We build a blade server chassis whose switch and management modules are cooled from two bays at its top rear.
We need a hot-swap fan module for these bays, to draw air through the chassis and blow it out at the rear.

1. Volume is 40,000 a year. It is a mid-priced product: reliability comes first, then unit cost.
2. The bay takes a body 88 mm wide and 45 mm high. Its stop lies 265 mm behind the module's exhaust face. Nothing may stand more than 40 mm out from that face. Mass is at most 800 g.
3. The bay's roof has two catch openings, 16.4 mm apart about its middle, with locking edges 5.5 mm behind the exhaust face. Whatever enters them must stand 1.4 to 2.5 mm above the body, and clear the roof on release. Release takes 5 to 15 N from a thumb, within 6 mm.
4. One technician swaps the module without tools, with the chassis running and no cable moved. The grip bears a pull of 150 N, also while the module is locked.
5. The supply is 12 V, at most 5 A, through a 2 x 7-way blind-mate connector of 3.0 mm pitch. It meets its mate at mid-width, 10.3 mm above the underside and 203 mm behind the exhaust face. Its bracket, up to 70 mm wide, reaches in from the far end, 4 to 24 mm above the underside.
6. Air arrives through the bay's far end and a roof opening about 70 mm wide, 95 to 260 mm behind the exhaust face. The module carries off 250 W at a rise of 15 K, with inlet air of 5 to 40 C, also with any one motor stopped.
7. The exhaust is a hole in the chassis's radio shield. Leave no opening over 5 mm across in the air path.
8. No finger may reach a rotor from either end (ISO 13857).
9. Show power and a slow rotor by lights at the exhaust face, and report on the chassis's two-wire bus.
10. Plastic parts are rated V-0.
11. Fan vibration must have no rigid path into the chassis.

The designer's answer:

Positions are in mm: x from the middle, y back from the exhaust face, z up from the underside.

**1. What the heat and the pull ask for**
- Air at 40 C weighs about 1.13 kg/m³, so the flow is 250 / (1.13 × 1,005 × 15) = 0.0147 m³/s, about 15 l/s. It must hold with one motor stopped.
- The hard pull is 150 N, in two cases: on a locked module it ends at the catches, and on a released one that sticks it runs through the whole body.

**2. Four motors in two bores**
- Inside the sheet the body is 43.5 high and 84.7 wide. That takes two 40 mm fans side by side, and not the next standard size, 50 mm.
- With two single-rotor fans, a stopped one becomes a hole through which the other draws exhaust back. A flap would close it, but adds a moving part.
- I choose two bought counter-rotating fans, 40 x 56, each with two motors. If one stops, the other rotor in that bore still holds back the air. Each fan gives 33 CFM (15.6 l/s) free and 650 Pa shut.

**3. Order along the air**
- The fans sit close behind the exhaust, at y 32.2 to 88.2. Over and under them only 3.5 mm is left in all, too little for a board with 8 mm plugs. The board therefore lies behind them, in the incoming air, and its header meets the connector at y 203.
- A moulded ramp forms the far end. Air runs down its face to the fans, and the connector's bracket enters by a tunnel beneath. The tunnel is 83 wide at its mouth and about 81 at the header.

**4. A steel sleeve that is closed last**
- Tray and cover are galvanised steel, 0.76 thick. The tray's walls are set in, so the cover laps them with 0.15 a side and stays within 88.
- Board, vent frame, guard and fans are laid into the open tray from above. Countersunk rivets then close it, with heads under flush so that it slides in its bay.
- The grille face, cheeks and top flange form a stiff box, but the tray joins this box to the sleeve only by its floor. A lug on each side of the cover, riveted at z 37, closes the joint. A pull at mid-height puts 150 × 22.5 / 37 = 91 N on the two lugs. The lug nearer the handle takes most of it, about 90 N with the fans' preload. That is 90 / (3 × 0.76) = 39 MPa of bearing in the sheet, whose tensile strength is at least 270.

**5. A latch in 22 mm of depth**
- The catches lie just behind the face, and the vent frame starts at y 22. A straight spring behind the teeth would have 9 mm to bend in. Lowering the teeth by 1.6 would stress a 0.8 strip to 1.5 × 200,000 × 0.8 × 1.6 / 9² = 4,700 MPa, and even a 0.3 strip to 1,800 MPa.
- So the arm runs across the module, under the flange, about 32 mm from its foot to the middle of the teeth. Bending alone then gives 1.5 × 200,000 × 0.8 × 1.6 / 32² = 375 MPa. Twist and the further travel to the stop raise this to an estimated 880 MPa, which stainless 420 at 48 HRC, with a yield of about 1,300, can bear.
- Two teeth stand 1.6 proud, square toward the handle and sloped toward the bay. The slots' rear ends back them when the module is pulled. A ledge on the vent frame, 0.35 under the arm's rear edge, keeps them from tipping out.
- A post in the face stops the tongue after 3.3 mm, so a hard thumb can't overbend the arm.

**6. Thumb and fingers on one hand**
- The catches fix the orange release tab at the middle, so the handle stands beside it, at x 27.5. Leaning it by 24 degrees leaves about 17 mm between tab and bar for the thumb, and 15 with the tab pressed. Upright in the same place, it would leave 9.
- The bar stands 32.4 out, with 25.4 behind it for fingers. It is a cored section of glass-filled nylon with a modulus of about 45 mm³. Between screws 36.6 apart, 150 N gives 150 × 36.6 / 4 / 45 = 31 MPa at most, against about 80 at break for moist nylon.
- The offset pull tends to turn the module in its bay: 150 × 27.5 / 265 = 16 N on the bay's sides, which I accept.

**7. Closing the shield without choking the fans**
- Sheet with 3.5 mm holes and 1.2 webs is about half open. Aluminium honeycomb of 3.6 pitch and 0.1 foil is (3.5 / 3.6)² = 95% open, so I buy that.
- It is bonded with conductive epoxy into a stainless frame. A conductive gasket round the frame is squeezed from 1.6 to 1.15 against the sleeve.

**8. Rubber at both ends of the fans**
- One rubber cap over each end of the pair holds, seals and isolates the fans. A bead round each bore is squeezed by 0.3 against the vent frame or the inlet guard. This takes up length tolerances, and I estimate the preload at 50 N.
- The guard's slots are 4 wide, and the nearest rotor is 2.2 + 1 = 3.2 ahead of its face.

**9. Power, signals and lamps**
- The fans are rated 2 × 21.6 = 43 W. With a margin for the rest, the load is 53 / 12 = 4.4 A, shared by four supply pins. Earth pins are 1 mm longer than these and the sense pins 1 mm shorter, so earth makes first and sense last.
- Green and yellow 3 mm lamps sit in a bezel at the lower left of the face.

**10. How it is made at 40,000 a year**
- Tray, cover, guard and vent frame: progressive dies. This asks for one bend radius a part and reliefs at corners. The tray leaves as a channel, and its face is folded up on a brake.
- Latch spring: formed soft in a progressive die, then hardened. Bend radii are at least 1.5 times the thickness.
- Ramp, tab and bezel in PC-ABS V0, handle in PA6-GF30 V0: injection moulded. All but the thin bezel have draft and are cored.
- Fan mounts: compression-moulded chloroprene, one shape for both ends.
- Film: die-cut polycarbonate. Board: FR4.
- Bought: fans, honeycomb, gasket, header, plugs, lamps, lead sleeves, ties, M3 bushes, screws and washers, blind rivets.

**11. Order of assembly**
1. Set the six bushes. Thread the latch spring over its post and rivet it, rivet the flange's ears to the cheeks, and stake the tab.
2. Pass the lamps' lead through the grille, stake the bezel, and screw on the handle.
3. Lay in the film and screw down the board.
4. Bond the honeycomb and gasket to the vent frame, lower it and slide it forward, its ledge under the arm. Drop in the guard.
5. Cap the fans, lower them between frame and guard, then plug in and tie the leads.
6. Lower the cover, slide it 6.2 forward, and push in the ramp. Press the front home, then rivet the lugs first and the rest after.
7. Test speed, current, lamps and latch.

**12. Check against the brief**
1. Volume: met by the processes. Cost: not costed. Reliability: not shown; the fans' life in air of 40 + 15 = 55 C is to be had from their maker.
2. Body 88 x 45, far end at 263.9, handle 32.4 out, mass 710 g, with 90 left for the board's circuit: met at nominal sizes. Width and height leave nothing for the bends' scatter, so the buyer must state the bay's clearance. I estimate that a riveted body is up to 0.8 longer or shorter: 0.3 from the sheets, 0.3 from rivets in two 3.3 holes and 0.2 from the ramp. With a far end at 264.9, only 0.1 would be spare between the catches and the bay's stop, and the longest would not lock. The ramp therefore ends 1.1 before the stop, which leaves the longest 0.3. The price is play at the connector, 1.1 as a rule and 1.9 with the shortest body; whether the latch always clicks home is to be tested.
3. Teeth 16.4 apart, 1.6 proud: met at nominal sizes, but their bends may take no more than 0.2 off the height, as the least is 1.4. Release: to be tested. I estimate that the teeth are clear at 9 N and 4.4 mm, and that the stop is met at 10.5 N and 5.2 mm. Only 0.8 mm is spare between them.
4. Swap without tools or cables: met. With the chassis running: not shown until the board limits its inrush. Pull of 150 N: the handle and the lugs meet it by the sums above, but the thin grille face round the screws is to be tested. While locked: to be tested. Each tooth bears on its slot's end with 75 / (0.8 × 0.66) = 142 MPa, and twice that if one takes all, so the soft sheet may dent. If it does, the teeth need a broader bearing there, or the flange a harder sheet.
5. Running current, 4.4 A of 5, and connector position, z 10.3 and y 203: met at nominal sizes. The bracket has z 3.1 to 25.5 free at the header. Open are the surge at plugging in (see 9) and whether the mating half allows 1.9 of play, which the buyer must confirm.
6. Cooling: to be tested. I estimate 21 l/s, and 17 with one motor out, against the module's own guard and face. The chassis's resistance comes on top, so the margin over 15 is thin, and the buyer's pressure curve is needed to work it out. With both motors of one fan out, about 10 l/s remains, and the chassis's other module must help.
7. Openings: met. The largest is about 4.5 across, at the corner where the lamps' lead passes. That lead and the unsealed laps between rivets are the weak points, so the shielding itself is to be tested.
8. Fingers: met, with 4 mm slots 3.2 from the rotors at the inlet, and 3.5 mm cells 3.8 from them at the exhaust. ISO 13857 asks for 2 with slots up to 4.
9. Lights and bus report: missed as yet. Lamps and bus pins are provided, but the board's circuit is still to be designed, and the model doesn't have it. It has to keep the current within 5 A as the module is plugged in, fuse each motor, read its speed, light the lamps and answer on the bus. Their function is then to be tested.
10. V-0 plastics: met for the injection-moulded parts, film, ties and connectors, and for the lead sleeves, which are bought as V-0 polyester braid. Missed for the rubber mounts and the lamps: a rated rubber as soft as 40 Shore A, on which the fans' preload rests, and rated lamps are still to be found, and the model doesn't have them.
11. Vibration: met as to the path, since the fans touch only rubber and flexible leads. How much passes is to be tested.

design.py (build123d, millimetres) builds the pieces and their assembly, and ends with product, the parts list, where each made piece names the folder of its shop programs. Its other words: bodies: what moves as one, the first standing still; joins: how the copies of a body hold; joints: a tree, each at 0 in the pose drawn; flexible: thin and springy; stops: copies that meet at the end of a range; cables: drawn only; order: each copy with the way it comes from, and how far; show: about six seconds of the product at work; set: formed after fitting; part_of: the larger machine; in_place: wound, tied or threaded where it sits; limbs: a latch, tab or flap that bends as part of its piece; yearly: how many are made in a year; spec: the ratings, loads, sizes and flows of such a product; turn: leaves its place by turning; tools: tool points with their payload. Part 1 of 2:

FILE: design.py
"""Hot-swap fan module for a blade chassis: two counter-rotating 40 mm fans in a steel sleeve."""
from math import radians, tan

from build123d import *


# Sleeve; y = 0 is the grille face
WIDTH, HEIGHT, LENGTH, SLEEVE = 88, 45, 263.5, 201  # the ramp's foot ends 0.4 further back, 1.1 before the bay's stop
T = 0.76  # sheet, and the inside radius of its bends
PLAY = 0.15  # a side, between sheets that nest
OUTER, INNER, MID = WIDTH / 2, WIDTH / 2 - 2 * T - PLAY, HEIGHT / 2
FACE = OUTER - 1  # half width of the grille face
RELIEF = 2.3  # at the ends of bends
SEAM, SEAM_GAP = 19.4, 0.3
STOP_Y, STOP_W, STOP_Z = 22, 3.7, (15, 30)  # lips that the vent frame bears on
EAR_Z = 29  # the top flange's ends reach down so far inside the cheeks
WALL_Y, WALL_H = 26, 43.9  # the cover's bends seat on the walls
LAP_Y = 26.5  # the cover's sides are bent from here on
TAB_W, TRAY_TAB_X, COVER_TAB_X, COVER_TAB_Y = 7.4, 33.7, -20.4, 18
TAB_DROP, HOOK = 2.7, 3  # the tray's tabs turn down, the cover's hooks under the top flange
TIE_Y, TIE_Z, BRIDGE_L, BRIDGE_W, BRIDGE_H = 113, 30, 12, 2.5, 2.1  # a bridge in each wall takes a cable tie
WINDOW_W, WINDOW_Y, WINDOW_R = 69.4, 93.4, 5
GRILLE_X, GRILLE_R, HUB_R, SPOKE, SILL = 21.7, 18.3, 4.15, 1.7, 4.2
M3, BUSH_L, SPIGOT, SPIGOT_FLARE = 3, 4, 4.2, 5.2  # rivet bushes, ISO metric M3

# Blind rivets; their heads lie just under flush, and centre in their countersinks
RIVET_D, RIVET_HOLE, RIVET_HEAD, SINK_D, SINK_HOLE, SINK_CONE = 3, 3.1, 5.5, 5.7, 3.9, 120
UNDER_HOLE = 3.3  # in the inner parts, for the scatter of their bends
LATCH_RIVETS = [(30.4, 9.1), (37.8, 9.1)]  # x, y
SEAM_RIVET, LUG_R = (SEAM, 37), 4.7  # y, z; a lug of each side of the cover is riveted to the flange's ear, and ties the front to the sleeve
CHEEK_RIVET, WALL_RIVET, GUARD_RIVET, RAMP_RIVET = (9.5, SEAM_RIVET[1]), (46, 8), (99, 20.5), (194, 20.5)  # y, z
COVER_SLIDE = 6.2  # the cover is lowered so far behind its place, where its lugs pass the cheeks

# Latch
SPRING_T, SPRING_R = 0.8, 1.2  # formed soft, then hardened to 48 HRC
SPRING_Z = HEIGHT - T - SPRING_T / 2
ARM_Y, ARM_END, FOOT_X, FOOT_Y, KEYHOLE_X, KEYHOLE_D = (15.6, 20.4), INNER - T, 26, (4.5, 14), 32, 3
TONGUE_W, TONGUE_Y, TONGUE_DROP, TONGUE_TIP = 16.5, -1.8, 5.4, -14
TOOTH_X, TOOTH_Y, TOOTH_H, TOOTH_LAND = 8.2, (5.5, 12.9), 1.6, 3
SLOT_X, SLOT_W, SLOT_Y = 7.95, 2.3, (TOOTH_Y[0] - 0.8, TOOTH_Y[1] + 0.3)
NOTCH_W, NOTCH_Y = 20.6, 1.8
NOTCH_Z, REST_W, REST_GAP = 34, 5, 3.3  # a post on the notch's sill stops the tongue
PAD_W, PAD_L, PAD_Y, PAD_Z, PAD_DISH, PAD_H, PAD_WALL = 24, 13.6, -10.2, 42, 31, 4.4, 1.6
TONGUE_Z = SPRING_Z - TONGUE_DROP + SPRING_T / 2
DISH_Z = PAD_Z - TONGUE_Z + PAD_DISH
PAD_PEGS = [(-4.5, 0.6), (4.5, 0.6)]
PEG_D, PEG_HOLE, STAKE_D, STAKE_H = 2, 2.2, 3.4, 0.8  # heat stakes
KINK_X, KINK_W, KINK_H, KINK_SLANT = 22, 6, 0.4, 20  # near the foot, so that the tongue lies flat on the flange and the ledge slides in under it
PRELOAD = 5  # the free arm is kinked so many degrees further, which bends and twists it against the flange
LEDGE_W, LEDGE_Y = 16, 19.5  # of the vent frame, under the arm's rear edge: a pull on the teeth can't tip them out
LATCH_TRAVEL, LATCH_PIVOT = 8.5, 22  # degrees, about this y

# Handle
HANDLE_X, HANDLE_OUT, HANDLE_H, BAR_W, BAR_T, SLANT = 27.5, 32.4, 44.8, 13.4, 7, 24
POST_H, POST_FLAT, POST_CORNER, HANDLE_ROUND = 11.4, 7.6, 4.2, 0.7
BORE_D, BORE_Z = 8.4, 16.7
BORE_FLOOR, WASHER_T = 4, 0.5
LEAN = tan(radians(SLANT))
BORES = [(s * BORE_Z * LEAN, s * BORE_Z) for s in (-1, 1)]
HANDLE_SCREWS = [(HANDLE_X + x, MID + z) for x, z in BORES]

# Lamps
BEZEL_X, BEZEL_Z, BEZEL_W, BEZEL_H, BEZEL_T = -35.2, 8, 15, 13, 1.2
LAMPS = [(-3.8, -1.8), (3.8, -1.8)]
BEZEL_PEGS = [(-4, 3.2), (4, 3.2)]
LAMP_D, LAMP_FLANGE, LAMP_PITCH = 3, 3.8, 2.5  # T-1 (3 mm) LED
LAMP_SLOT = (12.4, 2.4)  # bears the flanges; open to the grille, so that the lamps go in with their sleeved lead and plug

# Vent, fans and guard
ROOM_H = HEIGHT - 2 * T
GASKET_W, GASKET_T, GASKET_GAP = 3, 1.6, 1.15  # conductive, squeezed between vent frame and sleeve
FRAME_W, FRAME_H = 2 * (INNER - GASKET_GAP), ROOM_H - 2 * GASKET_GAP
FRAME_T, FRAME_L, FRAME_BORE, CORNER = 0.46, 8, 37.5, 2
CARRIER_Y, CARRIER_GAP = -13, 4.5  # where the strip carries the frame
CORE_Y, CORE_T, CELL, FOIL = 23, 6.35, 3.6, 0.1
FAN, FAN_L, FAN_HOLES, FAN_HOLE, FAN_BORE = 40, 56, 32, 3.5, 38.2  # fan 40: holes 32 apart
FAN_X, FAN_CORNER, FAN_FLANGE, FAN_HUB, TIP_GAP = 20.5, 4, 4, 23, 0.4
FANS = [(-FAN_X, 0), (FAN_X, 0)]
VANES_Z = (26, 33)  # from the inlet
MOUNT_T, MOUNT_RIM, MOUNT_PLAY = 1.3, 5, 0.25  # rubber of 40 Shore A; a V-0 type is still to be found
BEAD_H, BEAD_W, BEAD_TIP, SQUEEZE = 1.2, 1, 0.3, 0.3  # a bead round each bore seals, and springs the fans along the sleeve
RIB_D, RIB_X, RIB_Y, RIB_SQUEEZE = 1.6, 32, 13, 0.15  # ribs centre the mount near the sleeve's bends
LEAD_D, WIRE_D, LEAD_WAY = 3.4, 0.8, (36, 18.2)  # the leads lie in the upper corners, outside this x and above this height
VENT_Y = STOP_Y + FRAME_L
FAN_Y = VENT_Y + MOUNT_T + BEAD_H - SQUEEZE  # the fans' outlet
GUARD_Y = 2 * FAN_Y + FAN_L - VENT_Y
GUARD_LEG, GUARD_FLANGE, GUARD_TAB, GUARD_EAR, GUARD_SLIT = 15, 4, 7, (11.5, 16), 1
GUARD_R, GUARD_SLOT, GUARD_WEB = 18.5, 4, 1.2  # ISO 13857: slots up to 4 wide, 2 or more from the rotor
TIE_R, TIE_W, TIE_T, TIE_HEAD = 2.7, 2.5, 1, (5, 4.7, 3.6)  # cable tie 2.5
TIE_X = INNER - TIE_R - TIE_T

# Air ramp
RAMP_Y, RAMP_FOOT, RAMP_Z, RAMP_SLOPE, RAMP_WALL, DRAFT = 180, 200, 27.3, 7.5, 2.2, 0.5
SHOULDER = SLEEVE + SEAM_GAP
PLUG_X, PLUG_LEAD = INNER - 0.2, 0.7  # half width and lead-in of the end in the sleeve
TUNNEL_W, FLOOR_Y, FLOOR_T, SKIRT = 83, 190, 2, 1.8
NOSE_H, NOSE_L = 1.5, 2.6  # lead-in for the bay's mouth, at top and bottom
MARKS = [(28, 230), (28, 206.5), (31, 186.5)]  # ejector pads: x, y
MARK_D, MARK_DEPTH = 6.2, 0.2

# Board; its origin lies under the middle of the header's first row of leads
BOARD_Y, BOARD_T, BOARD_W, BOARD_ENDS, BOARD_TONGUE = 183, 1.6, 79, (-78, 5.5), (34, 11)
BOARD_SCREWS = [(x, y) for x in (-35, 35) for y in (-73.5, 1)]
BOARD_Z, FILM_T, FILM_W = BUSH_L, 0.25, 62
PITCH, PIN, HEADER_PEGS = 3, 0.64, [(-6.86, 7.32), (6.86, 7.32)]  # 3.0 mm blind-mate power header, 2 x 7, sold with its pins' lengths to order
PIN_HOLE, HEADER_PEG_D = 1.02, 3
PINOUT = ["VIN", "VIN", "SDA", "SCL", "PRESENT", "GND", "GND", "VIN", "VIN", "ALERT", "BAY", "SEATED", "GND", "GND"]
PINS = [((k % 7 - 3) * PITCH, PITCH * (k < 7)) for k in range(14)]
ROW_Z, BACK_Y, FUNNEL_Y, MOUTH_Y = 4.7, 3.7, 11.5, 20  # the middle of its rows, and faces along it
GUIDE_X, GUIDE_T, GUIDE_H = 15.8, 2.1, 18
GUIDE_PEGS = [(0, 7, ROW_Z), (0, 14, ROW_Z)]
FAN_PLUGS, LAMP_PLUG, PLUG_H = [(-15, -64), (15, -64)], (-31, -58), 8  # 2.0 mm wire-to-board series
LAMP_PINS = (-1, -3, 3, 1)  # x in the lamps' plug: green anode (red wire) and cathode (black, on GND), then the yellow lamp's

UP = (Align.CENTER, Align.CENTER, Align.MIN)
DOWN = (Align.CENTER, Align.CENTER, Align.MAX)
FORWARD = Plane.XZ.location
BACKWARD = Rot(0, 0, 180) * FORWARD
BUSHES = [Pos(x, BOARD_Y + y) for x, y in BOARD_SCREWS] + [Pos(x, 0, z) * BACKWARD for x, z in HANDLE_SCREWS]


def bent(*corners, t=T, r=T):
    """Section of bent sheet, from the corners of its middle line."""
    corners = [Vector(c) for c in corners]
    with BuildSketch() as section:
        with BuildLine():
            end = corners[0]
            for before, corner, after in zip(corners, corners[1:], corners[2:]):
                into, out = (corner - before).normalized(), (after - corner).normalized()
                setback = (r + t / 2) * tan(radians(into.get_angle(out) / 2))
                start = Line(end, corner - into * setback) @ 1
                end = TangentArc(start, corner + out * setback, tangent=into) @ 1
            Line(end, corners[-1])
        trace(line_width=t)
    return section.sketch


def between(u0, u1, v0, v1):
    """A rectangle by its four sides."""
    with BuildSketch() as patch:
        with Locations(((u0 + u1) / 2, (v0 + v1) / 2)):
            Rectangle(abs(u1 - u0), abs(v1 - v0))
    return patch.sketch


def drafted(outline, z0, z1, angle=DRAFT):
    """A prism that narrows from its outline at z0 toward z1."""
    with BuildPart() as prism:
        extrude(Pos(0, 0, z0) * outline, z1 - z0, (0, 0, 1))
        draft(prism.faces().filter_by(Plane.XY, reverse=True), Plane.XY.offset(z0), angle if z1 > z0 else -angle)
    return prism.part


def lug(play=0):
    """Seen from the side: round the seam rivet, and back to the cover's side."""
    with BuildSketch() as outline:
        with Locations(SEAM_RIVET):
            Circle(LUG_R + play)
            Rectangle(LUG_R, 2 * (LUG_R + play), align=(Align.MIN, Align.CENTER))
    return outline.sketch


def grille():
    """Six sectors round an open hub."""
    with BuildSketch() as openings:
        Circle(GRILLE_R)
        Circle(HUB_R + SPOKE, mode=Mode.SUBTRACT)
        with PolarLocations(0, 3, angular_range=180):
            Rectangle(3 * GRILLE_R, SPOKE, mode=Mode.SUBTRACT)
        Circle(HUB_R)
    return openings.sketch


def face_openings():
    with BuildSketch() as openings:
        add(between(-12.6, 12.6, SILL, MID - SPOKE / 2))
        add(between(-NOTCH_W / 2, NOTCH_W / 2, MID + SPOKE / 2, NOTCH_Z))
        with Locations((-GRILLE_X, MID), (GRILLE_X, MID)):
            Circle(GRILLE_R + SPOKE, mode=Mode.SUBTRACT)
            add(grille())
        add(between(-NOTCH_W / 2 - SPOKE, NOTCH_W / 2 + SPOKE, NOTCH_Z - SPOKE, HEIGHT), mode=Mode.SUBTRACT)
        add(between(-OUTER, BEZEL_X + 9.4, 0, BEZEL_Z + 7), mode=Mode.SUBTRACT)  # land for the bezel
        add(between(HANDLE_X - 0.5, OUTER, HEIGHT - POST_H - 0.8, HEIGHT), mode=Mode.SUBTRACT)  # lands for the handle
        with Locations((GRILLE_X, 0)):
            Trapezoid(2 * MID * tan(radians(30)), POST_H + 0.5, 60, align=UP[1:], mode=Mode.SUBTRACT)
        with Locations((BEZEL_X, BEZEL_Z)):
            with Locations((0, LAMPS[0][1])):
                SlotOverall(*LAMP_SLOT)
                Rectangle(LAMP_SLOT[1], 10, align=UP[1:])
            with Locations(*BEZEL_PEGS):
                Circle(PEG_HOLE / 2)
    return openings.sketch


def make_tray():
    m, top = T / 2, HEIGHT - T / 2
    with BuildPart() as tray:
        # floor with the long walls, set in by one sheet for the cover's lap
        with BuildSketch(Plane.XZ.offset(-WALL_Y)):
            add(bent((-INNER - m, WALL_H), (-INNER - m, m), (INNER + m, m), (INNER + m, WALL_H)))
        extrude(amount=WALL_Y - SLEEVE)
        with BuildSketch():
            add(between(1.5 - INNER, INNER - 1.5, RELIEF, SLEEVE))
        extrude(amount=T)
        # slits for the guard's ears and tab, and bridges for the cable ties
        with BuildSketch(Plane.YZ):
            with Locations((GUARD_Y + T - GUARD_SLIT / 2, WALL_H)):
                Rectangle(GUARD_SLIT, 2 * (WALL_H - MID - GUARD_EAR[0] + PLAY))
                RegularPolygon(1.5, 4)
        extrude(amount=OUTER, both=True, mode=Mode.SUBTRACT)
        with Locations((0, GUARD_Y + T - GUARD_SLIT / 2)):
            Box(GUARD_TAB + 2 * PLAY, GUARD_SLIT, T, align=UP, mode=Mode.SUBTRACT)
        for x, mode in ((INNER, Mode.ADD), (INNER + T, Mode.SUBTRACT)):
            with BuildSketch(Plane.XY.offset(TIE_Z)):
                with Locations(*[Location((s * x, TIE_Y), s * 90) for s in (-1, 1)]):
                    Trapezoid(BRIDGE_L, BRIDGE_H, 45, align=UP[1:])
            extrude(amount=BRIDGE_W / 2, both=True, mode=mode)
        # cheeks, each with a lip for the vent frame
        with BuildSketch(Plane.XZ.offset(-RELIEF)):
            add(bent((m - OUTER, HEIGHT), (m - OUTER, m), (OUTER - m, m), (OUTER - m, HEIGHT)))
        extrude(amount=RELIEF + 2 * T - STOP_Y)
        for s in (-1, 1):
            with BuildSketch(Plane.XY.offset(RELIEF)):
                add(between(s * OUTER, s * (OUTER - T), 0, RELIEF))
            extrude(amount=HEIGHT - RELIEF)
            with BuildSketch(Plane.XY.offset(STOP_Z[0])):
                add(bent((s * (OUTER - m), SEAM), (s * (OUTER - m), STOP_Y - m), (s * (OUTER - STOP_W), STOP_Y - m)))
            extrude(amount=STOP_Z[1] - STOP_Z[0])
        # grille face and top flange, relieved at the corners
        with BuildSketch(Plane.YZ):
            add(bent((RELIEF, m), (m, m), (m, top), (SEAM, top)))
        extrude(amount=INNER - T, both=True)
        with BuildSketch(Plane.XZ):
            add(between(-FACE, FACE, RELIEF, HEIGHT - RELIEF))
        extrude(amount=-T)
        with GridLocations(2 * OUTER, 0, 2, 1):  # the punch for the lower bend passes between the lips
            Box(2 * (STOP_W + SEAM_GAP), 2 * RELIEF, RELIEF, align=UP, mode=Mode.SUBTRACT)
        # the flange's ends turn down inside the cheeks and are riveted to them
        with BuildSketch(Plane.XZ.offset(-RELIEF)):
            add(bent((-INNER - m, EAR_Z), (-INNER - m, top), (INNER + m, top), (INNER + m, EAR_Z)))
        extrude(amount=RELIEF - SEAM)
        # the cheeks are notched for the cover's lugs, and the ears reach back under them
        with BuildSketch(Plane.YZ.offset(-OUTER), Plane.YZ.offset(OUTER - T)):
            add(lug(SEAM_GAP))
        extrude(amount=T, mode=Mode.SUBTRACT)
        with BuildSketch(Plane.YZ.offset(-INNER - T), Plane.YZ.offset(INNER)):
            with Locations(SEAM_RIVET):
                Circle(LUG_R)
        extrude(amount=T)
        with BuildSketch(Plane.XY.offset(HEIGHT)):
            with GridLocations(2 * (INNER - T), 0, 2, 1):
                RectangleRounded(1.5, 2 * RELIEF, 0.7)
        extrude(amount=-RELIEF, mode=Mode.SUBTRACT)
        with BuildSketch(Plane.XZ):
            add(face_openings())
        extrude(amount=-T, mode=Mode.SUBTRACT)
        with BuildSketch(Plane.XZ):
            add(between(-NOTCH_W / 2, NOTCH_W / 2, NOTCH_Z, HEIGHT))
            rest = SPRING_Z - SPRING_T / 2 - REST_GAP
            Polygon((-NOTCH_W / 2 + 1, NOTCH_Z), (NOTCH_W / 2 - 1, NOTCH_Z), (REST_W / 2, rest), (-REST_W / 2, rest), align=None, mode=Mode.SUBTRACT)
        extrude(amount=-NOTCH_Y, mode=Mode.SUBTRACT)
        # seam: two tabs turned down, a notch for the cover's tab; slots for the teeth
        with BuildSketch(*[Plane.YZ.offset(s * TRAY_TAB_X) for s in (-1, 1)]):
            add(bent((SEAM, top), (STOP_Y - m, top), (STOP_Y - m, HEIGHT - TAB_DROP)))
        extrude(amount=TAB_W / 2, both=True)
        with BuildSketch(Plane.XY.offset(HEIGHT)):
            with Locations(*[(s * TRAY_TAB_X + k * (TAB_W / 2 + 0.6), SEAM) for s in (-1, 1) for k in (-1, 1)]):
                SlotOverall(2.8, 1.2, rotation=90)
            with Locations((COVER_TAB_X, SEAM)):
                Rectangle(TAB_W + 2 * SEAM_GAP, 2 * (SEAM - COVER_TAB_Y + SEAM_GAP))
            with Locations(*[(s * SLOT_X, sum(SLOT_Y) / 2) for s in (-1, 1)]):
                RectangleRounded(SLOT_W, SLOT_Y[1] - SLOT_Y[0], 0.4)
        extrude(amount=-T, mode=Mode.SUBTRACT)
        with Locations(*[Pos(x, y, HEIGHT) for x, y in LATCH_RIVETS], *side_rivets(CHEEK_RIVET)):
            CounterSinkHole(SINK_HOLE / 2, SINK_D / 2, T, SINK_CONE)
        with BuildSketch(Plane.YZ):
            with Locations(CHEEK_RIVET, SEAM_RIVET, WALL_RIVET, GUARD_RIVET, RAMP_RIVET):
                Circle(UNDER_HOLE / 2)
        extrude(amount=OUTER, both=True, mode=Mode.SUBTRACT)
        with Locations(*[bush * Rot(180, 0, 0) for bush in BUSHES]):
            CounterSinkHole(SPIGOT / 2, SPIGOT_FLARE / 2, T, 90)
    return tray.part


def make_cover():
    m, top, front = T / 2, HEIGHT - T / 2, SEAM + SEAM_GAP
    with BuildPart() as cover:
        with BuildSketch(Plane.XZ.offset(-LAP_Y)):
            add(bent((m - OUTER, 2 * T), (m - OUTER, top), (OUTER - m, top), (OUTER - m, 2 * T)))
        extrude(amount=LAP_Y - SLEEVE)
        with BuildSketch(Plane.XY.offset(HEIGHT)):
            add(between(RELIEF - OUTER, OUTER - RELIEF, front, LAP_Y))
            with Locations((COVER_TAB_X, front)):
                Rectangle(TAB_W, 1, mode=Mode.SUBTRACT)
        extrude(amount=-T)
        with BuildSketch(Plane.XY.offset(2 * T)):
            for s in (-1, 1):
                add(between(s * OUTER, s * (OUTER - T), STOP_Y + SEAM_GAP, LAP_Y))
        extrude(amount=HEIGHT - RELIEF - 2 * T)
        with BuildSketch(Plane.YZ.offset(-OUTER), Plane.YZ.offset(OUTER - T)):
            add(lug())
        extrude(amount=T)
        with BuildSketch(Plane.YZ.offset(COVER_TAB_X)):
            add(bent((front + 1, top), (front, top), (COVER_TAB_Y, top - T - 0.1), (COVER_TAB_Y - HOOK, top - T - 0.1)))
        extrude(amount=TAB_W / 2, both=True)
        with BuildSketch(Plane.XY.offset(HEIGHT)):
            with Locations((0, SLEEVE)):
                RectangleRounded(WINDOW_W, 2 * (SLEEVE - WINDOW_Y), WINDOW_R)
            with Locations((-TRAY_TAB_X, front), (TRAY_TAB_X, front)):
                Rectangle(TAB_W + 2 * SEAM_GAP, 2 * (STOP_Y - SEAM))
            with Locations(*[(COVER_TAB_X + k * (TAB_W / 2 + 0.6), front) for k in (-1, 1)]):
                SlotOverall(2.8, 1.2, rotation=90)
        extrude(amount=-T, mode=Mode.SUBTRACT)
        fillet(cover.edges().filter_by(Axis.Z).group_by(Axis.Y)[-1].group_by(Axis.Z)[-1].filter_by_position(Axis.X, -INNER, INNER), 1)
        with Locations(*side_rivets(SEAM_RIVET), *side_rivets(WALL_RIVET), *side_rivets(GUARD_RIVET), *side_rivets(RAMP_RIVET)):
            CounterSinkHole(SINK_HOLE / 2, SINK_D / 2, T, SINK_CONE)
    return cover.part


def side_rivets(place):
    return [Location((s * OUTER, *place), (0, s * 90, 0)) for s in (-1, 1)]

def make_latch_spring():
    """z = 0 is the middle of the strip, which lies under the top flange."""
    edge, heel, crest = TONGUE_W / 2, TOOTH_X - SPRING_R - SPRING_T / 2, HEIGHT + TOOTH_H - SPRING_Z
    relief, keyhole = ARM_Y[0] - TOOTH_Y[1], (KEYHOLE_X, ARM_Y[0] - KEYHOLE_D / 2)
    with BuildPart() as spring:
        with BuildSketch(Pos(KINK_X, sum(ARM_Y) / 2) * Rot(0, 0, KINK_SLANT) * FORWARD):  # the arm runs behind the teeth, and twists
            add(bent((-OUTER, 0), (-KINK_W / 2, 0), (0, -KINK_H), (KINK_W / 2, 0), (OUTER, 0), t=SPRING_T, r=2 * SPRING_R))
        extrude(amount=OUTER, both=True)
        with BuildSketch():
            add(between(-edge, ARM_END, *ARM_Y))
        extrude(amount=OUTER, both=True, mode=Mode.INTERSECT)
        with BuildSketch():
            add(between(FOOT_X, ARM_END, *FOOT_Y))  # the riveted foot
            add(between(keyhole[0], ARM_END, FOOT_Y[1], ARM_Y[0]))
            with Locations(keyhole):
                Circle(KEYHOLE_D / 2, mode=Mode.SUBTRACT)
            with Locations(*LATCH_RIVETS):
                Circle(RIVET_HOLE / 2, mode=Mode.SUBTRACT)
            add(between(-edge, edge, 0, ARM_Y[0]))
            for s in (-1, 1):
                add(between(s * heel, s * edge, *TOOTH_Y), mode=Mode.SUBTRACT)
                with Locations((s * edge, TOOTH_Y[0] - relief / 2), (s * edge, TOOTH_Y[1] + relief / 2)):
                    SlotCenterToCenter(2 * (edge - heel), relief, mode=Mode.SUBTRACT)
        extrude(amount=SPRING_T / 2, both=True)
        with BuildSketch(Plane.YZ):
            add(bent((1, 0), (TONGUE_Y, 0), (TONGUE_Y, -TONGUE_DROP), (TONGUE_TIP, -TONGUE_DROP), t=SPRING_T, r=SPRING_R))
        extrude(amount=edge, both=True)
        with Locations(*[(x, PAD_Y + y, -TONGUE_DROP) for x, y in PAD_PEGS]):
            Cylinder(PEG_HOLE / 2, 1, mode=Mode.SUBTRACT)
        with BuildPart():  # teeth: square toward the handle, sloped toward the bay
            with BuildSketch(Plane.XZ.offset(-TOOTH_Y[0])):
                add(bent((-TOOTH_X, crest), (-TOOTH_X, 0), (TOOTH_X, 0), (TOOTH_X, crest), t=SPRING_T, r=SPRING_R))
            extrude(amount=TOOTH_Y[0] - TOOTH_Y[1])
            with BuildSketch(Plane.YZ):
                Polygon((TOOTH_Y[0] + TOOTH_LAND, crest), (TOOTH_Y[1], crest - TOOTH_H - 0.1), (TOOTH_Y[1], crest), align=None)
            extrude(amount=WIDTH, both=True, mode=Mode.SUBTRACT)
    return spring.part


def stakes(places, sheet, staked):
    """Pegs that go down through a sheet under z = 0: as moulded, or with their heads formed."""
    with BuildPart() as pegs:
        with Locations(*places):
            Cylinder(PEG_D / 2, sheet if staked else sheet + STAKE_H * (STAKE_D / PEG_D) ** 2, align=DOWN)
            if staked:
                with Locations((0, 0, -sheet)):
                    Cylinder(STAKE_D / 2, STAKE_H, align=DOWN)
    return pegs.part


def dish(depth):
    """All that lies above a face concentric with the tab's hollow, so far under it."""
    with BuildPart(Plane.XZ) as above:
        with Locations((0, DISH_Z)):
            Cylinder(PAD_DISH + depth, 4 * PAD_L)
    return above.part


def make_release_tab(staked=True):
    """z = 0 lies on the spring's tongue."""
    with BuildPart() as tab:
        with BuildSketch(Plane.XY.offset(-3)):
            RectangleRounded(PAD_W, PAD_L, 1.5)
        extrude(amount=10, taper=1)
        add(dish(0), mode=Mode.SUBTRACT)
        fillet(tab.faces().filter_by(GeomType.CYLINDER).sort_by(SortBy.AREA)[-1].edges(), 0.7)
        add(dish(PAD_H), mode=Mode.INTERSECT)
        with BuildPart(mode=Mode.SUBTRACT):  # cored from below
            with BuildSketch(Plane.XY.offset(-3)):
                RectangleRounded(PAD_W - 2 * PAD_WALL, PAD_L - 2 * PAD_WALL, 0.5)
            extrude(amount=10, taper=1)
            add(dish(PAD_WALL), mode=Mode.SUBTRACT)
            with Locations(*PAD_PEGS):  # two ribs bear on the tongue
                Box(1, 2 * PAD_L, 5, align=UP, mode=Mode.SUBTRACT)
                Cylinder(PEG_D / 2, 5, align=UP, mode=Mode.SUBTRACT)
        with Locations((0, PAD_L / 2, 0)):
            Box(TONGUE_W + 0.4, 4 * PAD_WALL, 3, align=DOWN, mode=Mode.SUBTRACT)
        add(stakes(PAD_PEGS, SPRING_T, staked))
    return tab.part


def lamp_flange(play=0):
    """With its flat on the cathode's side."""
    with BuildSketch() as flange:
        Circle(LAMP_FLANGE / 2 + play)
        add(between(LAMP_D / 2 + play, LAMP_D, -LAMP_D, LAMP_D), mode=Mode.SUBTRACT)
    return flange.sketch


def make_bezel(staked=True):
    with BuildPart() as bezel:
        with BuildSketch():
            RectangleRounded(BEZEL_W, BEZEL_H, 1)
        extrude(amount=BEZEL_T)
        with Locations(*[(x, y, BEZEL_T) for x, y in LAMPS]):
            Cone(2.9, 2.3, 1.2, align=UP)
            Cylinder(LAMP_D / 2 + 0.1, 4, mode=Mode.SUBTRACT)
        with BuildSketch():  # pockets key the lamps' flanges and trap them on the face
            with Locations(*LAMPS):
                add(lamp_flange(0.1))
        extrude(amount=BEZEL_T, mode=Mode.SUBTRACT)
        add(stakes(BEZEL_PEGS, T, staked))
    return bezel.part


def make_handle():
    """z = 0 lies on the grille face."""
    h, w = HANDLE_H / 2, BAR_W / 2
    across = lambda x, up: ((up - h) * LEAN - w + x, up - h)  # from the bar's left side and its lower end
    with BuildSketch() as outline:
        Polygon(across(0, 0), across(BAR_W, 0), across(BAR_W, HANDLE_H), across(0, HANDLE_H), align=None)
        fillet(outline.vertices(), 1)
    with BuildSketch() as finger_room:
        post = [across(-3, POST_H), across(POST_FLAT, POST_H), across(BAR_W + 1.6, POST_CORNER - 2)]
        Polygon(*post, *[(-x, -y) for x, y in post], align=None)
    with BuildSketch() as pocket:  # the bar is cored from behind
        half = [across(2.4, POST_H + 0.3), across(BAR_W - 2.4, POST_H + 0.3)]
        Polygon(*half, *[(-x, -y) for x, y in half], align=None)
        fillet(pocket.vertices(), 1)
    with BuildSketch() as bore:
        Circle(BORE_D / 2)
    with BuildPart() as handle:
        add(drafted(outline.sketch, HANDLE_OUT, 0))
        fillet(handle.faces().sort_by(Axis.Z)[-1].edges(), HANDLE_ROUND)
        add(drafted(finger_room.sketch, 0, HANDLE_OUT - BAR_T), mode=Mode.SUBTRACT)
        add(drafted(pocket.sketch, HANDLE_OUT - BAR_T, HANDLE_OUT - 2.4, 1), mode=Mode.SUBTRACT)
        with Locations(*BORES):
            add(drafted(bore.sketch, HANDLE_OUT, BORE_FLOOR, 1), mode=Mode.SUBTRACT)
            Cylinder(1.7, BORE_FLOOR, align=UP, mode=Mode.SUBTRACT)
    return handle.part


def deck(drop=0):
    """All that lies above the ramp's face, lowered by drop."""
    z = RAMP_Z - drop
    near, far = (RAMP_FOOT - 50, z - 50 * tan(radians(DRAFT))), (RAMP_FOOT + 100, z + 100 * tan(radians(RAMP_SLOPE)))
    with BuildPart() as above:
        with BuildSketch(Plane.YZ):
            Polygon(near, (RAMP_FOOT, z), far, (far[0], 2 * HEIGHT), (near[0], 2 * HEIGHT), align=None)
        extrude(amount=WIDTH, both=True)
    return above.part


def tunnel():
    with BuildPart() as way:  # under the ramp, for the chassis's connector
        add(FORWARD * drafted(between(-TUNNEL_W / 2, TUNNEL_W / 2, FLOOR_T, HEIGHT), -LENGTH - 1, 3 - RAMP_Y, 1))
        add(deck(RAMP_WALL), mode=Mode.SUBTRACT)
    return way.part


def make_air_ramp():
    side, rib, tip, top = OUTER - 0.1, WINDOW_W / 2, LENGTH + 0.4, HEIGHT - T - 0.2
    end = tip - RAMP_WALL
    with BuildSketch() as plan:
        add(between(-side, side, SHOULDER, tip))
        fillet(plan.vertices().group_by(Axis.Y)[-1], 2.4)
    with BuildSketch() as pockets:  # the air way, and a channel each side of it
        add(between(-rib, rib, RAMP_Y - 5, end))
        for s in (-1, 1):
            add(between(s * (rib + RAMP_WALL), s * (PLUG_X - RAMP_WALL), RAMP_Y - 5, end))
            add(between(s * (rib + RAMP_WALL), s * (side - RAMP_WALL - 0.4), SHOULDER + 3, end))
    with BuildPart() as ramp:
        add(drafted(between(-OUTER, OUTER, RAMP_Y, SHOULDER + 3), T, top))  # the end that plugs into the sleeve
        Box(2 * PLUG_X, 2 * LENGTH, HEIGHT, align=UP, mode=Mode.INTERSECT)
        chamfer(ramp.edges().filter_by(Axis.Y).group_by(Axis.Z)[0], T)
        lead = between(PLUG_LEAD - PLUG_X, PLUG_X - PLUG_LEAD, T + PLUG_LEAD, top - PLUG_LEAD)
        add(FORWARD * drafted(lead, -RAMP_Y, -LENGTH, -20), mode=Mode.INTERSECT)
        add(drafted(plan.sketch, 0, HEIGHT))
        with BuildSketch(Plane.YZ):
            Polygon((tip - NOSE_L, 0), (tip + NOSE_L, 0), (tip + NOSE_L, 2 * NOSE_H), align=None)
            Polygon((LENGTH - NOSE_L, HEIGHT), (LENGTH + NOSE_L, HEIGHT - 2 * NOSE_H), (LENGTH + NOSE_L, HEIGHT), align=None)
        extrude(amount=OUTER, both=True, mode=Mode.SUBTRACT)
        for pocket in pockets.faces():
            add(drafted(pocket, HEIGHT, MID) & deck(), mode=Mode.SUBTRACT)
        add(tunnel(), mode=Mode.SUBTRACT)
        Box(2 * (PLUG_X - SKIRT), 2 * FLOOR_Y, 2 * RAMP_WALL, align=UP, mode=Mode.SUBTRACT)  # clears the board's screws
        with BuildPart(mode=Mode.SUBTRACT):
            with Locations(*[(s * x, y) for x, y in MARKS for s in (-1, 1)]):
                Cylinder(MARK_D / 2, HEIGHT, align=UP)
            add(deck(MARK_DEPTH), mode=Mode.INTERSECT)
        with Locations(*side_rivets(RAMP_RIVET)):
            Hole(UNDER_HOLE / 2, 5)
    return ramp.part


def make_vent_frame():
    """A pan: the fans' mount bears on its back, z = 0, and its rim on the tray's lips and tabs."""
    x, y, m = FRAME_W / 2, FRAME_H / 2, FRAME_T / 2
    with BuildPart() as frame:
        with BuildSketch(Plane.XZ):
            add(bent((m - x, FRAME_L), (m - x, m), (x - m, m), (x - m, FRAME_L), t=FRAME_T, r=FRAME_T))
        extrude(amount=y - CORNER, both=True)
        with BuildSketch(Plane.YZ):
            add(bent((m - y, FRAME_L), (m - y, m), (y - m, m), (y - m, FRAME_L), t=FRAME_T, r=FRAME_T))
        extrude(amount=x - CORNER, both=True)
        with BuildSketch(Plane.XY.offset(FRAME_L)):  # the latch's ledge, and two tongues that rest on the lips
            add(between(-LEDGE_W / 2, LEDGE_W / 2, y - FRAME_T, y))
            with Locations((m - x, STOP_Z[1] - MID), (x - m, STOP_Z[1] - MID)):
                Rectangle(FRAME_T, 4, align=UP[1:])
        extrude(amount=STOP_Y - LEDGE_Y)
        with BuildSketch():
            with Locations(*FANS):
                Circle(FRAME_BORE / 2)
            with Locations((x, CARRIER_Y)):
                Rectangle(2.4, CARRIER_GAP)
        extrude(amount=FRAME_L, mode=Mode.SUBTRACT)
    return frame.part


def make_gasket():
    """One strip round the vent frame; the lamps' lead passes between its ends."""
    with BuildSketch() as frame:
        Rectangle(FRAME_W, FRAME_H)
        chamfer(frame.vertices(), CORNER)
    with BuildPart() as gasket:
        with BuildSketch():
            offset(frame.sketch, GASKET_T, kind=Kind.INTERSECTION)
            add(frame.sketch, mode=Mode.SUBTRACT)
            add(between(-OUTER, CORNER - FRAME_W / 2, FRAME_H / 2 - CORNER, MID), mode=Mode.SUBTRACT)
        extrude(amount=GASKET_W)
    return gasket.part


def make_honeycomb():
    with BuildSketch() as outline:  # bonded all round into its frame, with 0.1 of conductive epoxy
        Rectangle(FRAME_W - 2 * FRAME_T - 0.2, FRAME_H - 2 * FRAME_T - 0.2)
        chamfer(outline.vertices(), CORNER)
    field = offset(outline.face(), -0.3).face()  # inside the metal edge tape
    cell = RegularPolygon((CELL - FOIL) / 2, 6, major_radius=False).face()
    cells = [field & Rot(0, 0, 90) * place * cell for place in HexLocations(CELL / 2, 14, 24)]
    with BuildPart() as core:
        extrude(Face(outline.wire(), [c.wire() for c in cells if c and c.area > 1]), CORE_T)
    return core.part


def make_fan_mount():
    """The fans bear on z = 0."""
    bore, sunk = FAN_BORE / 2, RIB_D / 2 - RIB_SQUEEZE
    with BuildPart() as mount:  # a rubber cap over one end of both fans
        with BuildSketch(Plane.XY.offset(-MOUNT_T)):
            RectangleRounded(2 * (INNER - MOUNT_PLAY), ROOM_H - 2 * MOUNT_PLAY, 1)
            for x, y in ((RIB_X, ROOM_H / 2 - sunk), (INNER - sunk, RIB_Y)):
                with GridLocations(2 * x, 2 * y, 2, 2):
                    Circle(RIB_D / 2)
            for s in (-1, 1):
                add(between(s * LEAD_WAY[0], s * OUTER, LEAD_WAY[1], MID), mode=Mode.SUBTRACT)
        extrude(amount=MOUNT_T + MOUNT_RIM)
        with BuildSketch():
            with Locations(*FANS):
                RectangleRounded(FAN, FAN, 1)
        extrude(amount=MOUNT_RIM, mode=Mode.SUBTRACT)
        with Locations(*FANS):
            with GridLocations(FAN_HOLES, FAN_HOLES, 2, 2):
                Cone(FAN_HOLE / 2, FAN_HOLE / 2 - 0.2, FAN_FLANGE, align=UP)
            Cylinder(bore, MOUNT_T, align=DOWN, mode=Mode.SUBTRACT)
            with Locations((0, 0, -MOUNT_T)):
                Cone(bore + (BEAD_W + BEAD_TIP) / 2, bore + BEAD_W, BEAD_H, align=DOWN)
                Cone(bore + (BEAD_W - BEAD_TIP) / 2, bore, BEAD_H, align=DOWN, mode=Mode.SUBTRACT)
    return mount.part


def make_guard():
    """A pan: the fans' mount bears on its back, z = 0. Two ears and a tab hold it in the tray's slits until it is riveted."""
    x, low, high, m = INNER - PLAY, -ROOM_H / 2, ROOM_H / 2 - PLAY, T / 2
    with BuildPart() as guard:  # rear stop of the fans, and finger guard at their inlet
        with BuildSketch(Plane.XZ.offset(2 - GUARD_EAR[0])):
            add(bent((m - x, GUARD_LEG), (m - x, m), (x - m, m), (x - m, GUARD_LEG)))
        extrude(amount=sum(GUARD_EAR) - 2)
        with BuildSketch(Plane.YZ):
            add(bent((low + m, GUARD_FLANGE), (low + m, m), (high - m, m), (high - m, GUARD_FLANGE)))
        extrude(amount=LEAD_WAY[0] - 1.5, both=True)
        with Locations((0, low)):
            Box(GUARD_TAB + 3, 2 * RELIEF, GUARD_FLANGE, align=UP, mode=Mode.SUBTRACT)
        with BuildSketch():
            Rectangle(2 * (x - RELIEF), 2 * GUARD_EAR[1])
            add(between(-INNER - T, INNER + T, *GUARD_EAR))
            add(between(-GUARD_TAB / 2, GUARD_TAB / 2, low - T + 0.1, 0))
        extrude(amount=T)
        with BuildSketch():
            with Locations(*FANS):
                for ring in range(3):
                    Circle(GUARD_R - ring * (GUARD_SLOT + GUARD_WEB))
                    Circle(GUARD_R - ring * (GUARD_SLOT + GUARD_WEB) - GUARD_SLOT, mode=Mode.SUBTRACT)
                with PolarLocations(0, 3, angular_range=180):
                    Rectangle(FAN, GUARD_WEB, mode=Mode.SUBTRACT)
        extrude(amount=T, mode=Mode.SUBTRACT)
        with BuildSketch(Plane.YZ):
            with Locations((GUARD_RIVET[1] - MID, GUARD_RIVET[0] - GUARD_Y)):
                Circle(UNDER_HOLE / 2)
        extrude(amount=OUTER, both=True, mode=Mode.SUBTRACT)
    return guard.part


def board_outline():
    with BuildSketch() as outline:
        add(between(-BOARD_W / 2, BOARD_W / 2, *BOARD_ENDS))
        add(between(-BOARD_TONGUE[0] / 2, BOARD_TONGUE[0] / 2, 0, BOARD_TONGUE[1]))
        fillet(outline.vertices(), 1)
    return outline.sketch


def make_board():
    with BuildPart() as board:
        with BuildSketch():
            add(board_outline())
            for places, d in ((BOARD_SCREWS, 3.2), (HEADER_PEGS, HEADER_PEG_D), (PINS, PIN_HOLE)):
                with Locations(*places):
                    Circle(d / 2, mode=Mode.SUBTRACT)
        extrude(amount=BOARD_T)
    return board.part


def make_film():
    with BuildPart() as film:  # under the board's solder joints
        with BuildSketch():
            with Locations((0, sum(BOARD_ENDS) / 2)):
                RectangleRounded(FILM_W, BOARD_ENDS[1] - BOARD_ENDS[0], 3)
        extrude(amount=FILM_T)
    return film.part


# Bought parts

def make_fan_frame():
    """The inlet is at z = 0; air flows along +z."""
    with BuildPart() as frame:
        with BuildSketch(*[Plane.XY.offset(z) for z in (0, FAN_L / 2 - FAN_FLANGE, FAN_L / 2, FAN_L - FAN_FLANGE)]):
            RectangleRounded(FAN, FAN, FAN_CORNER)
            with GridLocations(FAN_HOLES, FAN_HOLES, 2, 2):
                Circle(FAN_HOLE / 2, mode=Mode.SUBTRACT)
        extrude(amount=FAN_FLANGE)
        Cylinder(FAN / 2 - 0.1, FAN_L, align=UP)
        Cylinder(FAN_BORE / 2, FAN_L, align=UP, mode=Mode.SUBTRACT)
        with BuildSketch(Plane.XY.offset(VANES_Z[0])):  # the motors' bases on three fixed vanes
            Circle(FAN_HUB / 2)
            with PolarLocations(0, 3, start_angle=45):
                Rectangle(FAN_BORE / 2 + 0.3, 1.4, align=(Align.MIN, Align.CENTER))
        extrude(amount=VANES_Z[1] - VANES_Z[0])
        with Locations((0, 0, FAN_L / 2)):
            Cylinder(4, FAN_L - 12)  # bearing tubes
    return frame.part


def make_rotor(length, blades, twist):
    """z = 0 faces the vanes."""
    with BuildSketch() as section:
        with Locations((FAN_HUB / 2 - 1, 0)):
            Rectangle((FAN_BORE - FAN_HUB) / 2 + 1 - TIP_GAP, 1.4, align=(Align.MIN, Align.CENTER))
    blade = Solid.extrude_linear_with_rotation(section.face(), (0, 0, 0), (0, 0, length - 4), twist)
    with BuildPart() as rotor:
        Cylinder(FAN_HUB / 2, length, align=UP)
        fillet(rotor.edges().group_by(Axis.Z)[-1], 2)
        Cylinder(4.05, length - 3, align=UP, mode=Mode.SUBTRACT)
        with Locations((0, 0, 1)):
            with PolarLocations(0, blades):
                add(blade)
    return rotor.part


def make_header_body():
    width = 2 * GUIDE_X - GUIDE_T
    with BuildPart() as body:
        with BuildSketch():
            add(between(-width / 2, width / 2, BACK_Y, FUNNEL_Y))
        extrude(amount=2 * ROW_Z)
        with BuildSketch():
            add(between(-0.6, 0.6, BACK_Y, FUNNEL_Y))  # key rib
        extrude(amount=2 * ROW_Z + 1.5)
        with Locations((0, (FUNNEL_Y + MOUTH_Y) / 2, ROW_Z + 0.7)):
            Box(width, MOUTH_Y - FUNNEL_Y, 14)
        with Locations(*GUIDE_PEGS):
            Cylinder(1.22, 2 * GUIDE_X, rotation=(0, 90, 0))
        with BuildSketch(Plane.XZ.offset(-MOUTH_Y)):  # funnel and socket
            with Locations((0, ROW_Z)):
                Rectangle(7 * PITCH + 4.4, 2 * PITCH + 5)
        funnel = extrude(amount=4, taper=26, mode=Mode.SUBTRACT)
        extrude(funnel.faces().sort_by(Axis.Y)[0], MOUTH_Y - BACK_Y - 6, mode=Mode.SUBTRACT)
        with Locations(*HEADER_PEGS):
            Cylinder(1.48, BOARD_T + 0.2, align=DOWN)
        add(make_header_contacts(), mode=Mode.SUBTRACT)
    return body.part


def make_header_contacts():
    with BuildPart() as contacts:
        for net, (x, y) in zip(PINOUT, PINS):
            z, tip = ROW_Z + PITCH / 2 - y, 13 + {"GND": 1, "PRESENT": -1, "SEATED": -1}.get(net, 0)  # earth makes first, sense last
            with BuildSketch(Plane.YZ.offset(x)):
                add(bent((y, -BOARD_T - 1), (y, z), (tip, z), t=PIN, r=0.3))
            extrude(amount=PIN / 2, both=True)
        with BuildSketch():
            add(between(-11.3, 11.3, -1.3, BACK_Y))  # lead spacer
        extrude(amount=1.2)
    return contacts.part


def make_header_guide():
    with BuildPart() as guide:
        with BuildSketch():
            add(between(-GUIDE_T / 2, GUIDE_T / 2, -1.5, MOUTH_Y + 3))
        extrude(amount=GUIDE_H)
        chamfer(guide.edges().filter_by(Axis.Z).group_by(Axis.Y)[-1], 0.8)
        with Locations(*GUIDE_PEGS):
            Cylinder(1.2, GUIDE_T, rotation=(0, 90, 0), mode=Mode.SUBTRACT)
    return guide.part


def make_connector(ways):
    with BuildPart() as connector:  # a board header with its plug in it, without its pins
        Box(2 * ways + 4, 5, PLUG_H - 1.4, align=UP)
        Box(2 * ways + 1.8, 4.5, PLUG_H, align=UP)
    return connector.part


def make_lamp():
    with BuildPart() as lamp:
        extrude(lamp_flange(), 1)
        Cylinder(LAMP_D / 2, 5.16, align=UP)
        fillet(lamp.edges().group_by(Axis.Z)[-1], 1.45)
        with GridLocations(LAMP_PITCH, 0, 2, 1):
            Box(0.5, 0.5, 4, align=DOWN)
    return lamp.part

def make_rivet(grip):
    """As set, with the stump of its mandrel."""
    r = RIVET_D / 2
    cone = lambda d: (d / 2, (d - SINK_D) / 2 / tan(radians(SINK_CONE / 2)))
    with BuildPart() as rivet:
        with BuildSketch(Plane.XZ):
            Polygon((0, -0.2), (0.7, -0.2), (0.8, -0.6), (1.1, -0.6), (1.2, cone(RIVET_HEAD)[1]), cone(RIVET_HEAD), cone(RIVET_D), (r, -grip),
                    (r + 0.6, -grip), (r + 0.6, -grip - 1.2), (r - 0.2, -grip - 2.6), (0, -grip - 2.6), align=None)
        revolve(axis=Axis.Z)
    return rivet.part


def make_tie():
    """Drawn closed about the y axis, with its tail cut off."""
    with BuildPart() as tie:
        with BuildSketch(Plane.XZ):
            for r, mode in ((TIE_R + TIE_T, Mode.ADD), (TIE_R, Mode.SUBTRACT)):
                Circle(r, mode=mode)
                add(between(-r, 0, -r, 0), mode=mode)
        extrude(amount=TIE_W / 2, both=True)
        with Locations((-TIE_R - TIE_T / 2, 0, -TIE_R)):
            Box(*TIE_HEAD, align=DOWN)
    return tie.part


def make_bush():
    with BuildPart() as bush:
        Cone(SPIGOT_FLARE / 2, SPIGOT / 2, (SPIGOT_FLARE - SPIGOT) / 2, align=UP)  # flared flush with the sheet
        Cylinder(SPIGOT / 2, T, align=UP)
        with Locations((0, 0, T)):
            Cylinder(3, BUSH_L - T, align=UP)
        Hole(M3 / 2)
    return bush.part


def make_washer():
    """ISO 7089 M3"""
    with BuildPart() as washer:
        Cylinder(3.5, WASHER_T, align=UP)
        Hole(1.6)
    return washer.part


def make_screw(length):
    """ISO 7045 M3"""
    with BuildPart() as screw:
        Cylinder(2.8, 2.4, align=UP)
        fillet(screw.edges().group_by(Axis.Z)[-1], 1.3)
        Cylinder(M3 / 2, length, align=DOWN)
        with BuildSketch(Plane.XY.offset(1)):
            Rectangle(3, 0.7)
            Rectangle(0.7, 3)
        extrude(amount=2, mode=Mode.SUBTRACT)
    return screw.part


if __name__ == "__main__":
    inlet_y, board_top = FAN_Y + FAN_L, BOARD_Z + BOARD_T
    fans = [Pos(s * FAN_X, inlet_y, MID) * FORWARD * Rot(0, 0, 45 - 45 * s) for s in (-1, 1)]  # leads toward the upper corners
    on_board = Pos(0, BOARD_Y, board_top)
    bezel = Pos(BEZEL_X, 0, BEZEL_Z) * FORWARD
    fan_frame, mount, lamp, guide = make_fan_frame(), make_fan_mount(), make_lamp(), make_header_guide()
    inlet_rotor, outlet_rotor = make_rotor(24.5, 5, -80), make_rotor(21.5, 4, 85)
    assembly = Compound(children=[
        Location() * make_tray(),  # Tray-1
        Location() * make_cover(),  # Cover-1
        Location() * make_air_ramp(),  # Air ramp-1
        Pos(HANDLE_X, 0, MID) * FORWARD * make_handle(),  # Handle-1
        Pos(0, 0, SPRING_Z) * make_latch_spring(),  # Latch spring-1
        Pos(0, PAD_Y, TONGUE_Z) * make_release_tab(),  # Release tab-1
        bezel * make_bezel(),  # Lamp bezel-1
        bezel * Pos(LAMPS[0]) * lamp,  # Green lamp-1
        bezel * Pos(LAMPS[1]) * lamp,  # Yellow lamp-1
        Pos(0, VENT_Y, MID) * FORWARD * make_vent_frame(),  # Vent frame-1
        Pos(0, CORE_Y, MID) * BACKWARD * make_honeycomb(),  # Honeycomb-1
        Pos(0, WALL_Y + GASKET_W, MID) * FORWARD * make_gasket(),  # Shield gasket-1
        Pos(0, FAN_Y, MID) * BACKWARD * mount,  # Fan mount-1
        Pos(0, inlet_y, MID) * FORWARD * mount,  # Fan mount-2
        *[fan * fan_frame for fan in fans],  # Fan frame
        *[fan * Pos(0, 0, VANES_Z[0] - 0.5) * Rot(180, 0, 0) * inlet_rotor for fan in fans],  # Inlet rotor
        *[fan * Pos(0, 0, VANES_Z[1] + 0.5) * outlet_rotor for fan in fans],  # Outlet rotor
        Pos(0, GUARD_Y, MID) * BACKWARD * make_guard(),  # Inlet guard-1
        Pos(0, BOARD_Y, T) * make_film(),  # Insulating film-1
        *[place * make_bush() for place in BUSHES],  # Rivet bush
        Pos(0, BOARD_Y, BOARD_Z) * make_board(),  # Control board-1
        on_board * make_header_body(),  # Header body-1
        on_board * make_header_contacts(),  # Header contacts-1
        *[on_board * Pos(s * GUIDE_X, 0) * guide for s in (-1, 1)],  # Header guide
        *[on_board * Pos(p) * make_connector(8) for p in FAN_PLUGS],  # Fan connector
        on_board * Pos(LAMP_PLUG) * make_connector(4),  # Lamp connector-1
        *[Pos(s * TIE_X, TIE_Y, TIE_Z) * Rot(0, 0, 90 - 90 * s) * make_tie() for s in (-1, 1)],  # Cable tie
        *[on_board * Pos(p) * make_screw(5) for p in BOARD_SCREWS],  # Board screw
        *[Pos(x, -BORE_FLOOR, z) * FORWARD * make_washer() for x, z in HANDLE_SCREWS],  # Handle washer
        *[Pos(x, -BORE_FLOOR - WASHER_T, z) * FORWARD * make_screw(8) for x, z in HANDLE_SCREWS],  # Handle screw
        *[Pos(x, y, HEIGHT) * make_rivet(T + SPRING_T) for x, y in LATCH_RIVETS],  # Latch rivet
        *[place * make_rivet(OUTER - INNER) for place in side_rivets(CHEEK_RIVET) + side_rivets(WALL_RIVET) + side_rivets(SEAM_RIVET)],  # Wall rivet
        *[place * make_rivet(OUTER - INNER + PLAY + T) for place in side_rivets(GUARD_RIVET)],  # Guard rivet
        *[place * make_rivet(OUTER - PLUG_X + RAMP_WALL) for place in side_rivets(RAMP_RIVET)],  # Ramp rivet
    ])

STEEL = {"material": "galvanised steel DX51D", "finish": "zinc steel"}
BLACK = "#26252e plastic"
FAN_UNIT = {"bought": "counter-rotating fan 40 x 56 12 V 21.6 W 33 CFM 650 Pa, ribless", "material": "PBT-GF30 V0", "finish": BLACK}
HEADER = {"bought": "blind-mate header 2 x 7, 3.0 pitch, right angle, 5 A a pin, with guides and three mating lengths"}
RIVET = {"bought": "blind rivet 3 x 6, low countersunk head, grip 1.5 to 3.5", "material": "aluminium", "finish": "aluminium", "grams": 0.2, "set": True}
ROTORS = [(f"{end} rotor {k}", f"{end.title()} rotor-{k}", x) for end in ("inlet", "outlet") for k, x in ((1, -FAN_X), (2, FAN_X))]


def copies(name, count):
    return [f"{name}-{k + 1}" for k in range(count)]


def cable(d, finish, *way):
    return {"d": d, "finish": finish, "through": [["module", *point] for point in way]}


def lamp_wire(k):
    """One of four wires from the lamps' legs, along the upper left corner and through a tie, to their plug; without their sleeves."""
    (x, z), leg, along = LAMPS[k // 2], k % 2 - 0.5, [0, 1, 0]
    at = lambda x, y, z: [x + (k // 2 - 0.5) * WIRE_D, y, z + leg * WIRE_D]
    corner, beside, top = 1.2 - INNER, -LEAD_WAY[0] - 1.2, HEIGHT - T - WIRE_D - 0.05
    return cable(WIRE_D, ("red", "black")[k % 2] + " plastic", ([BEZEL_X + x + leg * LAMP_PITCH, 4, BEZEL_Z + z], along),
                 *[(at(corner, 6, up), [0, 0, 1]) for up in (BEZEL_H, CHEEK_RIVET[1])],
                 (at(corner, SEAM, top), along), (at(corner, FAN_Y + 6, top), along), (at(beside, FAN_Y + 22, top), along), (at(beside, GUARD_Y + 4, top), along),
                 (at(0.8 - TIE_X, TIE_Y, TIE_Z + 1.5), along), ([LAMP_PLUG[0] + LAMP_PINS[k], BOARD_Y + LAMP_PLUG[1], BOARD_Z + BOARD_T + PLUG_H], [0, 0, -1]))


def fan_lead(s, plug):
    """Eight wires in a V-0 braided sleeve: from a fan along its upper corner, through the rubber mount and a tie, to their plug."""
    x, z, inlet, along = s * (INNER - LEAD_D / 2), HEIGHT - T - LEAD_D / 2, FAN_Y + FAN_L, [0, 1, 0]
    return cable(LEAD_D, "black plastic", ([s * (FAN_X + 14), inlet - 20, MID + 14], [s, 0.5, 1]), ([x, inlet - 8, z], along), ([x, GUARD_Y + 4, z], along),
                 ([s * TIE_X, TIE_Y, TIE_Z - 1], along), ([plug[0], BOARD_Y + plug[1], BOARD_Z + BOARD_T + PLUG_H], [0, 0, -1]))


product = {
    "name": "Hot-swap twin 40 mm fan module",
    "yearly": 40000,
    "part_of": "blade server chassis",
    "pieces": {
        "Tray": {"folder": "tray", **STEEL},
        "Cover": {"folder": "cover", **STEEL},
        "Inlet guard": {"folder": "guard", **STEEL},
        "Vent frame": {"folder": "vent_frame", "material": "stainless steel 304", "finish": "stainless steel"},
        "Latch spring": {"folder": "latch_spring", "material": "stainless steel 420", "finish": "stainless steel", "flexible": True},
        "Air ramp": {"folder": "air_ramp", "material": "PC-ABS V0", "finish": BLACK},
        "Handle": {"folder": "handle", "material": "PA6-GF30 V0", "finish": "#34333f plastic"},
        "Release tab": {"folder": "release_tab", "material": "PC-ABS V0", "finish": "#e8643a plastic", "set": True},
        "Lamp bezel": {"folder": "bezel", "material": "PC-ABS V0", "finish": BLACK, "set": True},
        "Fan mount": {"folder": "fan_mount", "material": "rubber CR", "finish": "black rubber"},
        "Insulating film": {"folder": "film", "material": "PC V0", "finish": "black plastic"},
        "Control board": {"folder": "board", "material": "FR4", "finish": "#14664f plastic"},
        "Fan frame": {**FAN_UNIT, "grams": 62},
        "Inlet rotor": {**FAN_UNIT, "grams": 15},
        "Outlet rotor": {**FAN_UNIT, "grams": 13},
        "Honeycomb": {"bought": "shielding honeycomb core, 3.6 cell x 6.35, conductive black nickel plating, cut to size", "material": "aluminium", "finish": "#4a4a58 metal", "grams": 4},
        "Shield gasket": {"bought": "EMI gasket 3 x 1.6, conductive fabric over V0 foam, conductive adhesive, cut to length", "material": "foam", "finish": "grey fabric", "grams": 0.4},
        "Cable tie": {"bought": "cable tie 2.5 x 100, nylon, 80 N", "material": "PA6 V0", "finish": "black plastic", "grams": 0.3, "flexible": True},
        "Header body": {**HEADER, "material": "PA6-GF30 V0", "finish": BLACK, "grams": 4},
        "Header contacts": {**HEADER, "material": "brass", "finish": "tin", "grams": 1.5},
        "Header guide": {**HEADER, "material": "PA6-GF30 V0", "finish": "#e6e4de plastic", "grams": 1.2},
        "Fan connector": {"bought": "wire-to-board connector 8-way, 2.0 pitch, 2 A, header and plug", "material": "PA6 V0", "finish": "white plastic", "grams": 0.9},
        "Lamp connector": {"bought": "wire-to-board connector 4-way, 2.0 pitch, 2 A, header and plug", "material": "PA6 V0", "finish": "white plastic", "grams": 0.6},
        "Green lamp": {"bought": "LED 3", "finish": "#4fb890 plastic"},
        "Yellow lamp": {"bought": "LED 3", "finish": "#b5a53c plastic"},
        "Rivet bush": {"bought": "rivet bush standoff M3 x 4, serrated, for sheet 0.7 to 0.8", "material": "steel", "finish": "zinc steel", "grams": 0.6, "set": True,
                       "threads": [{"male": False, "d": M3, "pitch": 0.5, "from": [0, 0, BUSH_L], "to": [0, 0, 0]}]},
        "Board screw": {"bought": "ISO7045 M3x5"},  # bought with a thread-locking patch, which the name leaves out
        "Handle screw": {"bought": "ISO7045 M3x8", "finish": "blackened steel"},  # with a thread-locking patch too
        "Handle washer": {"bought": "ISO7089 M3", "finish": "blackened steel"},
        "Latch rivet": RIVET,
        "Wall rivet": RIVET,
        "Guard rivet": RIVET,
        "Ramp rivet": {**RIVET, "bought": "blind rivet 3 x 8, soft-setting, low countersunk head, grip 3.5 to 5"},
    },
    "bodies": {"module": ["Tray-1"], **{body: [copy] for body, copy, x in ROTORS}},
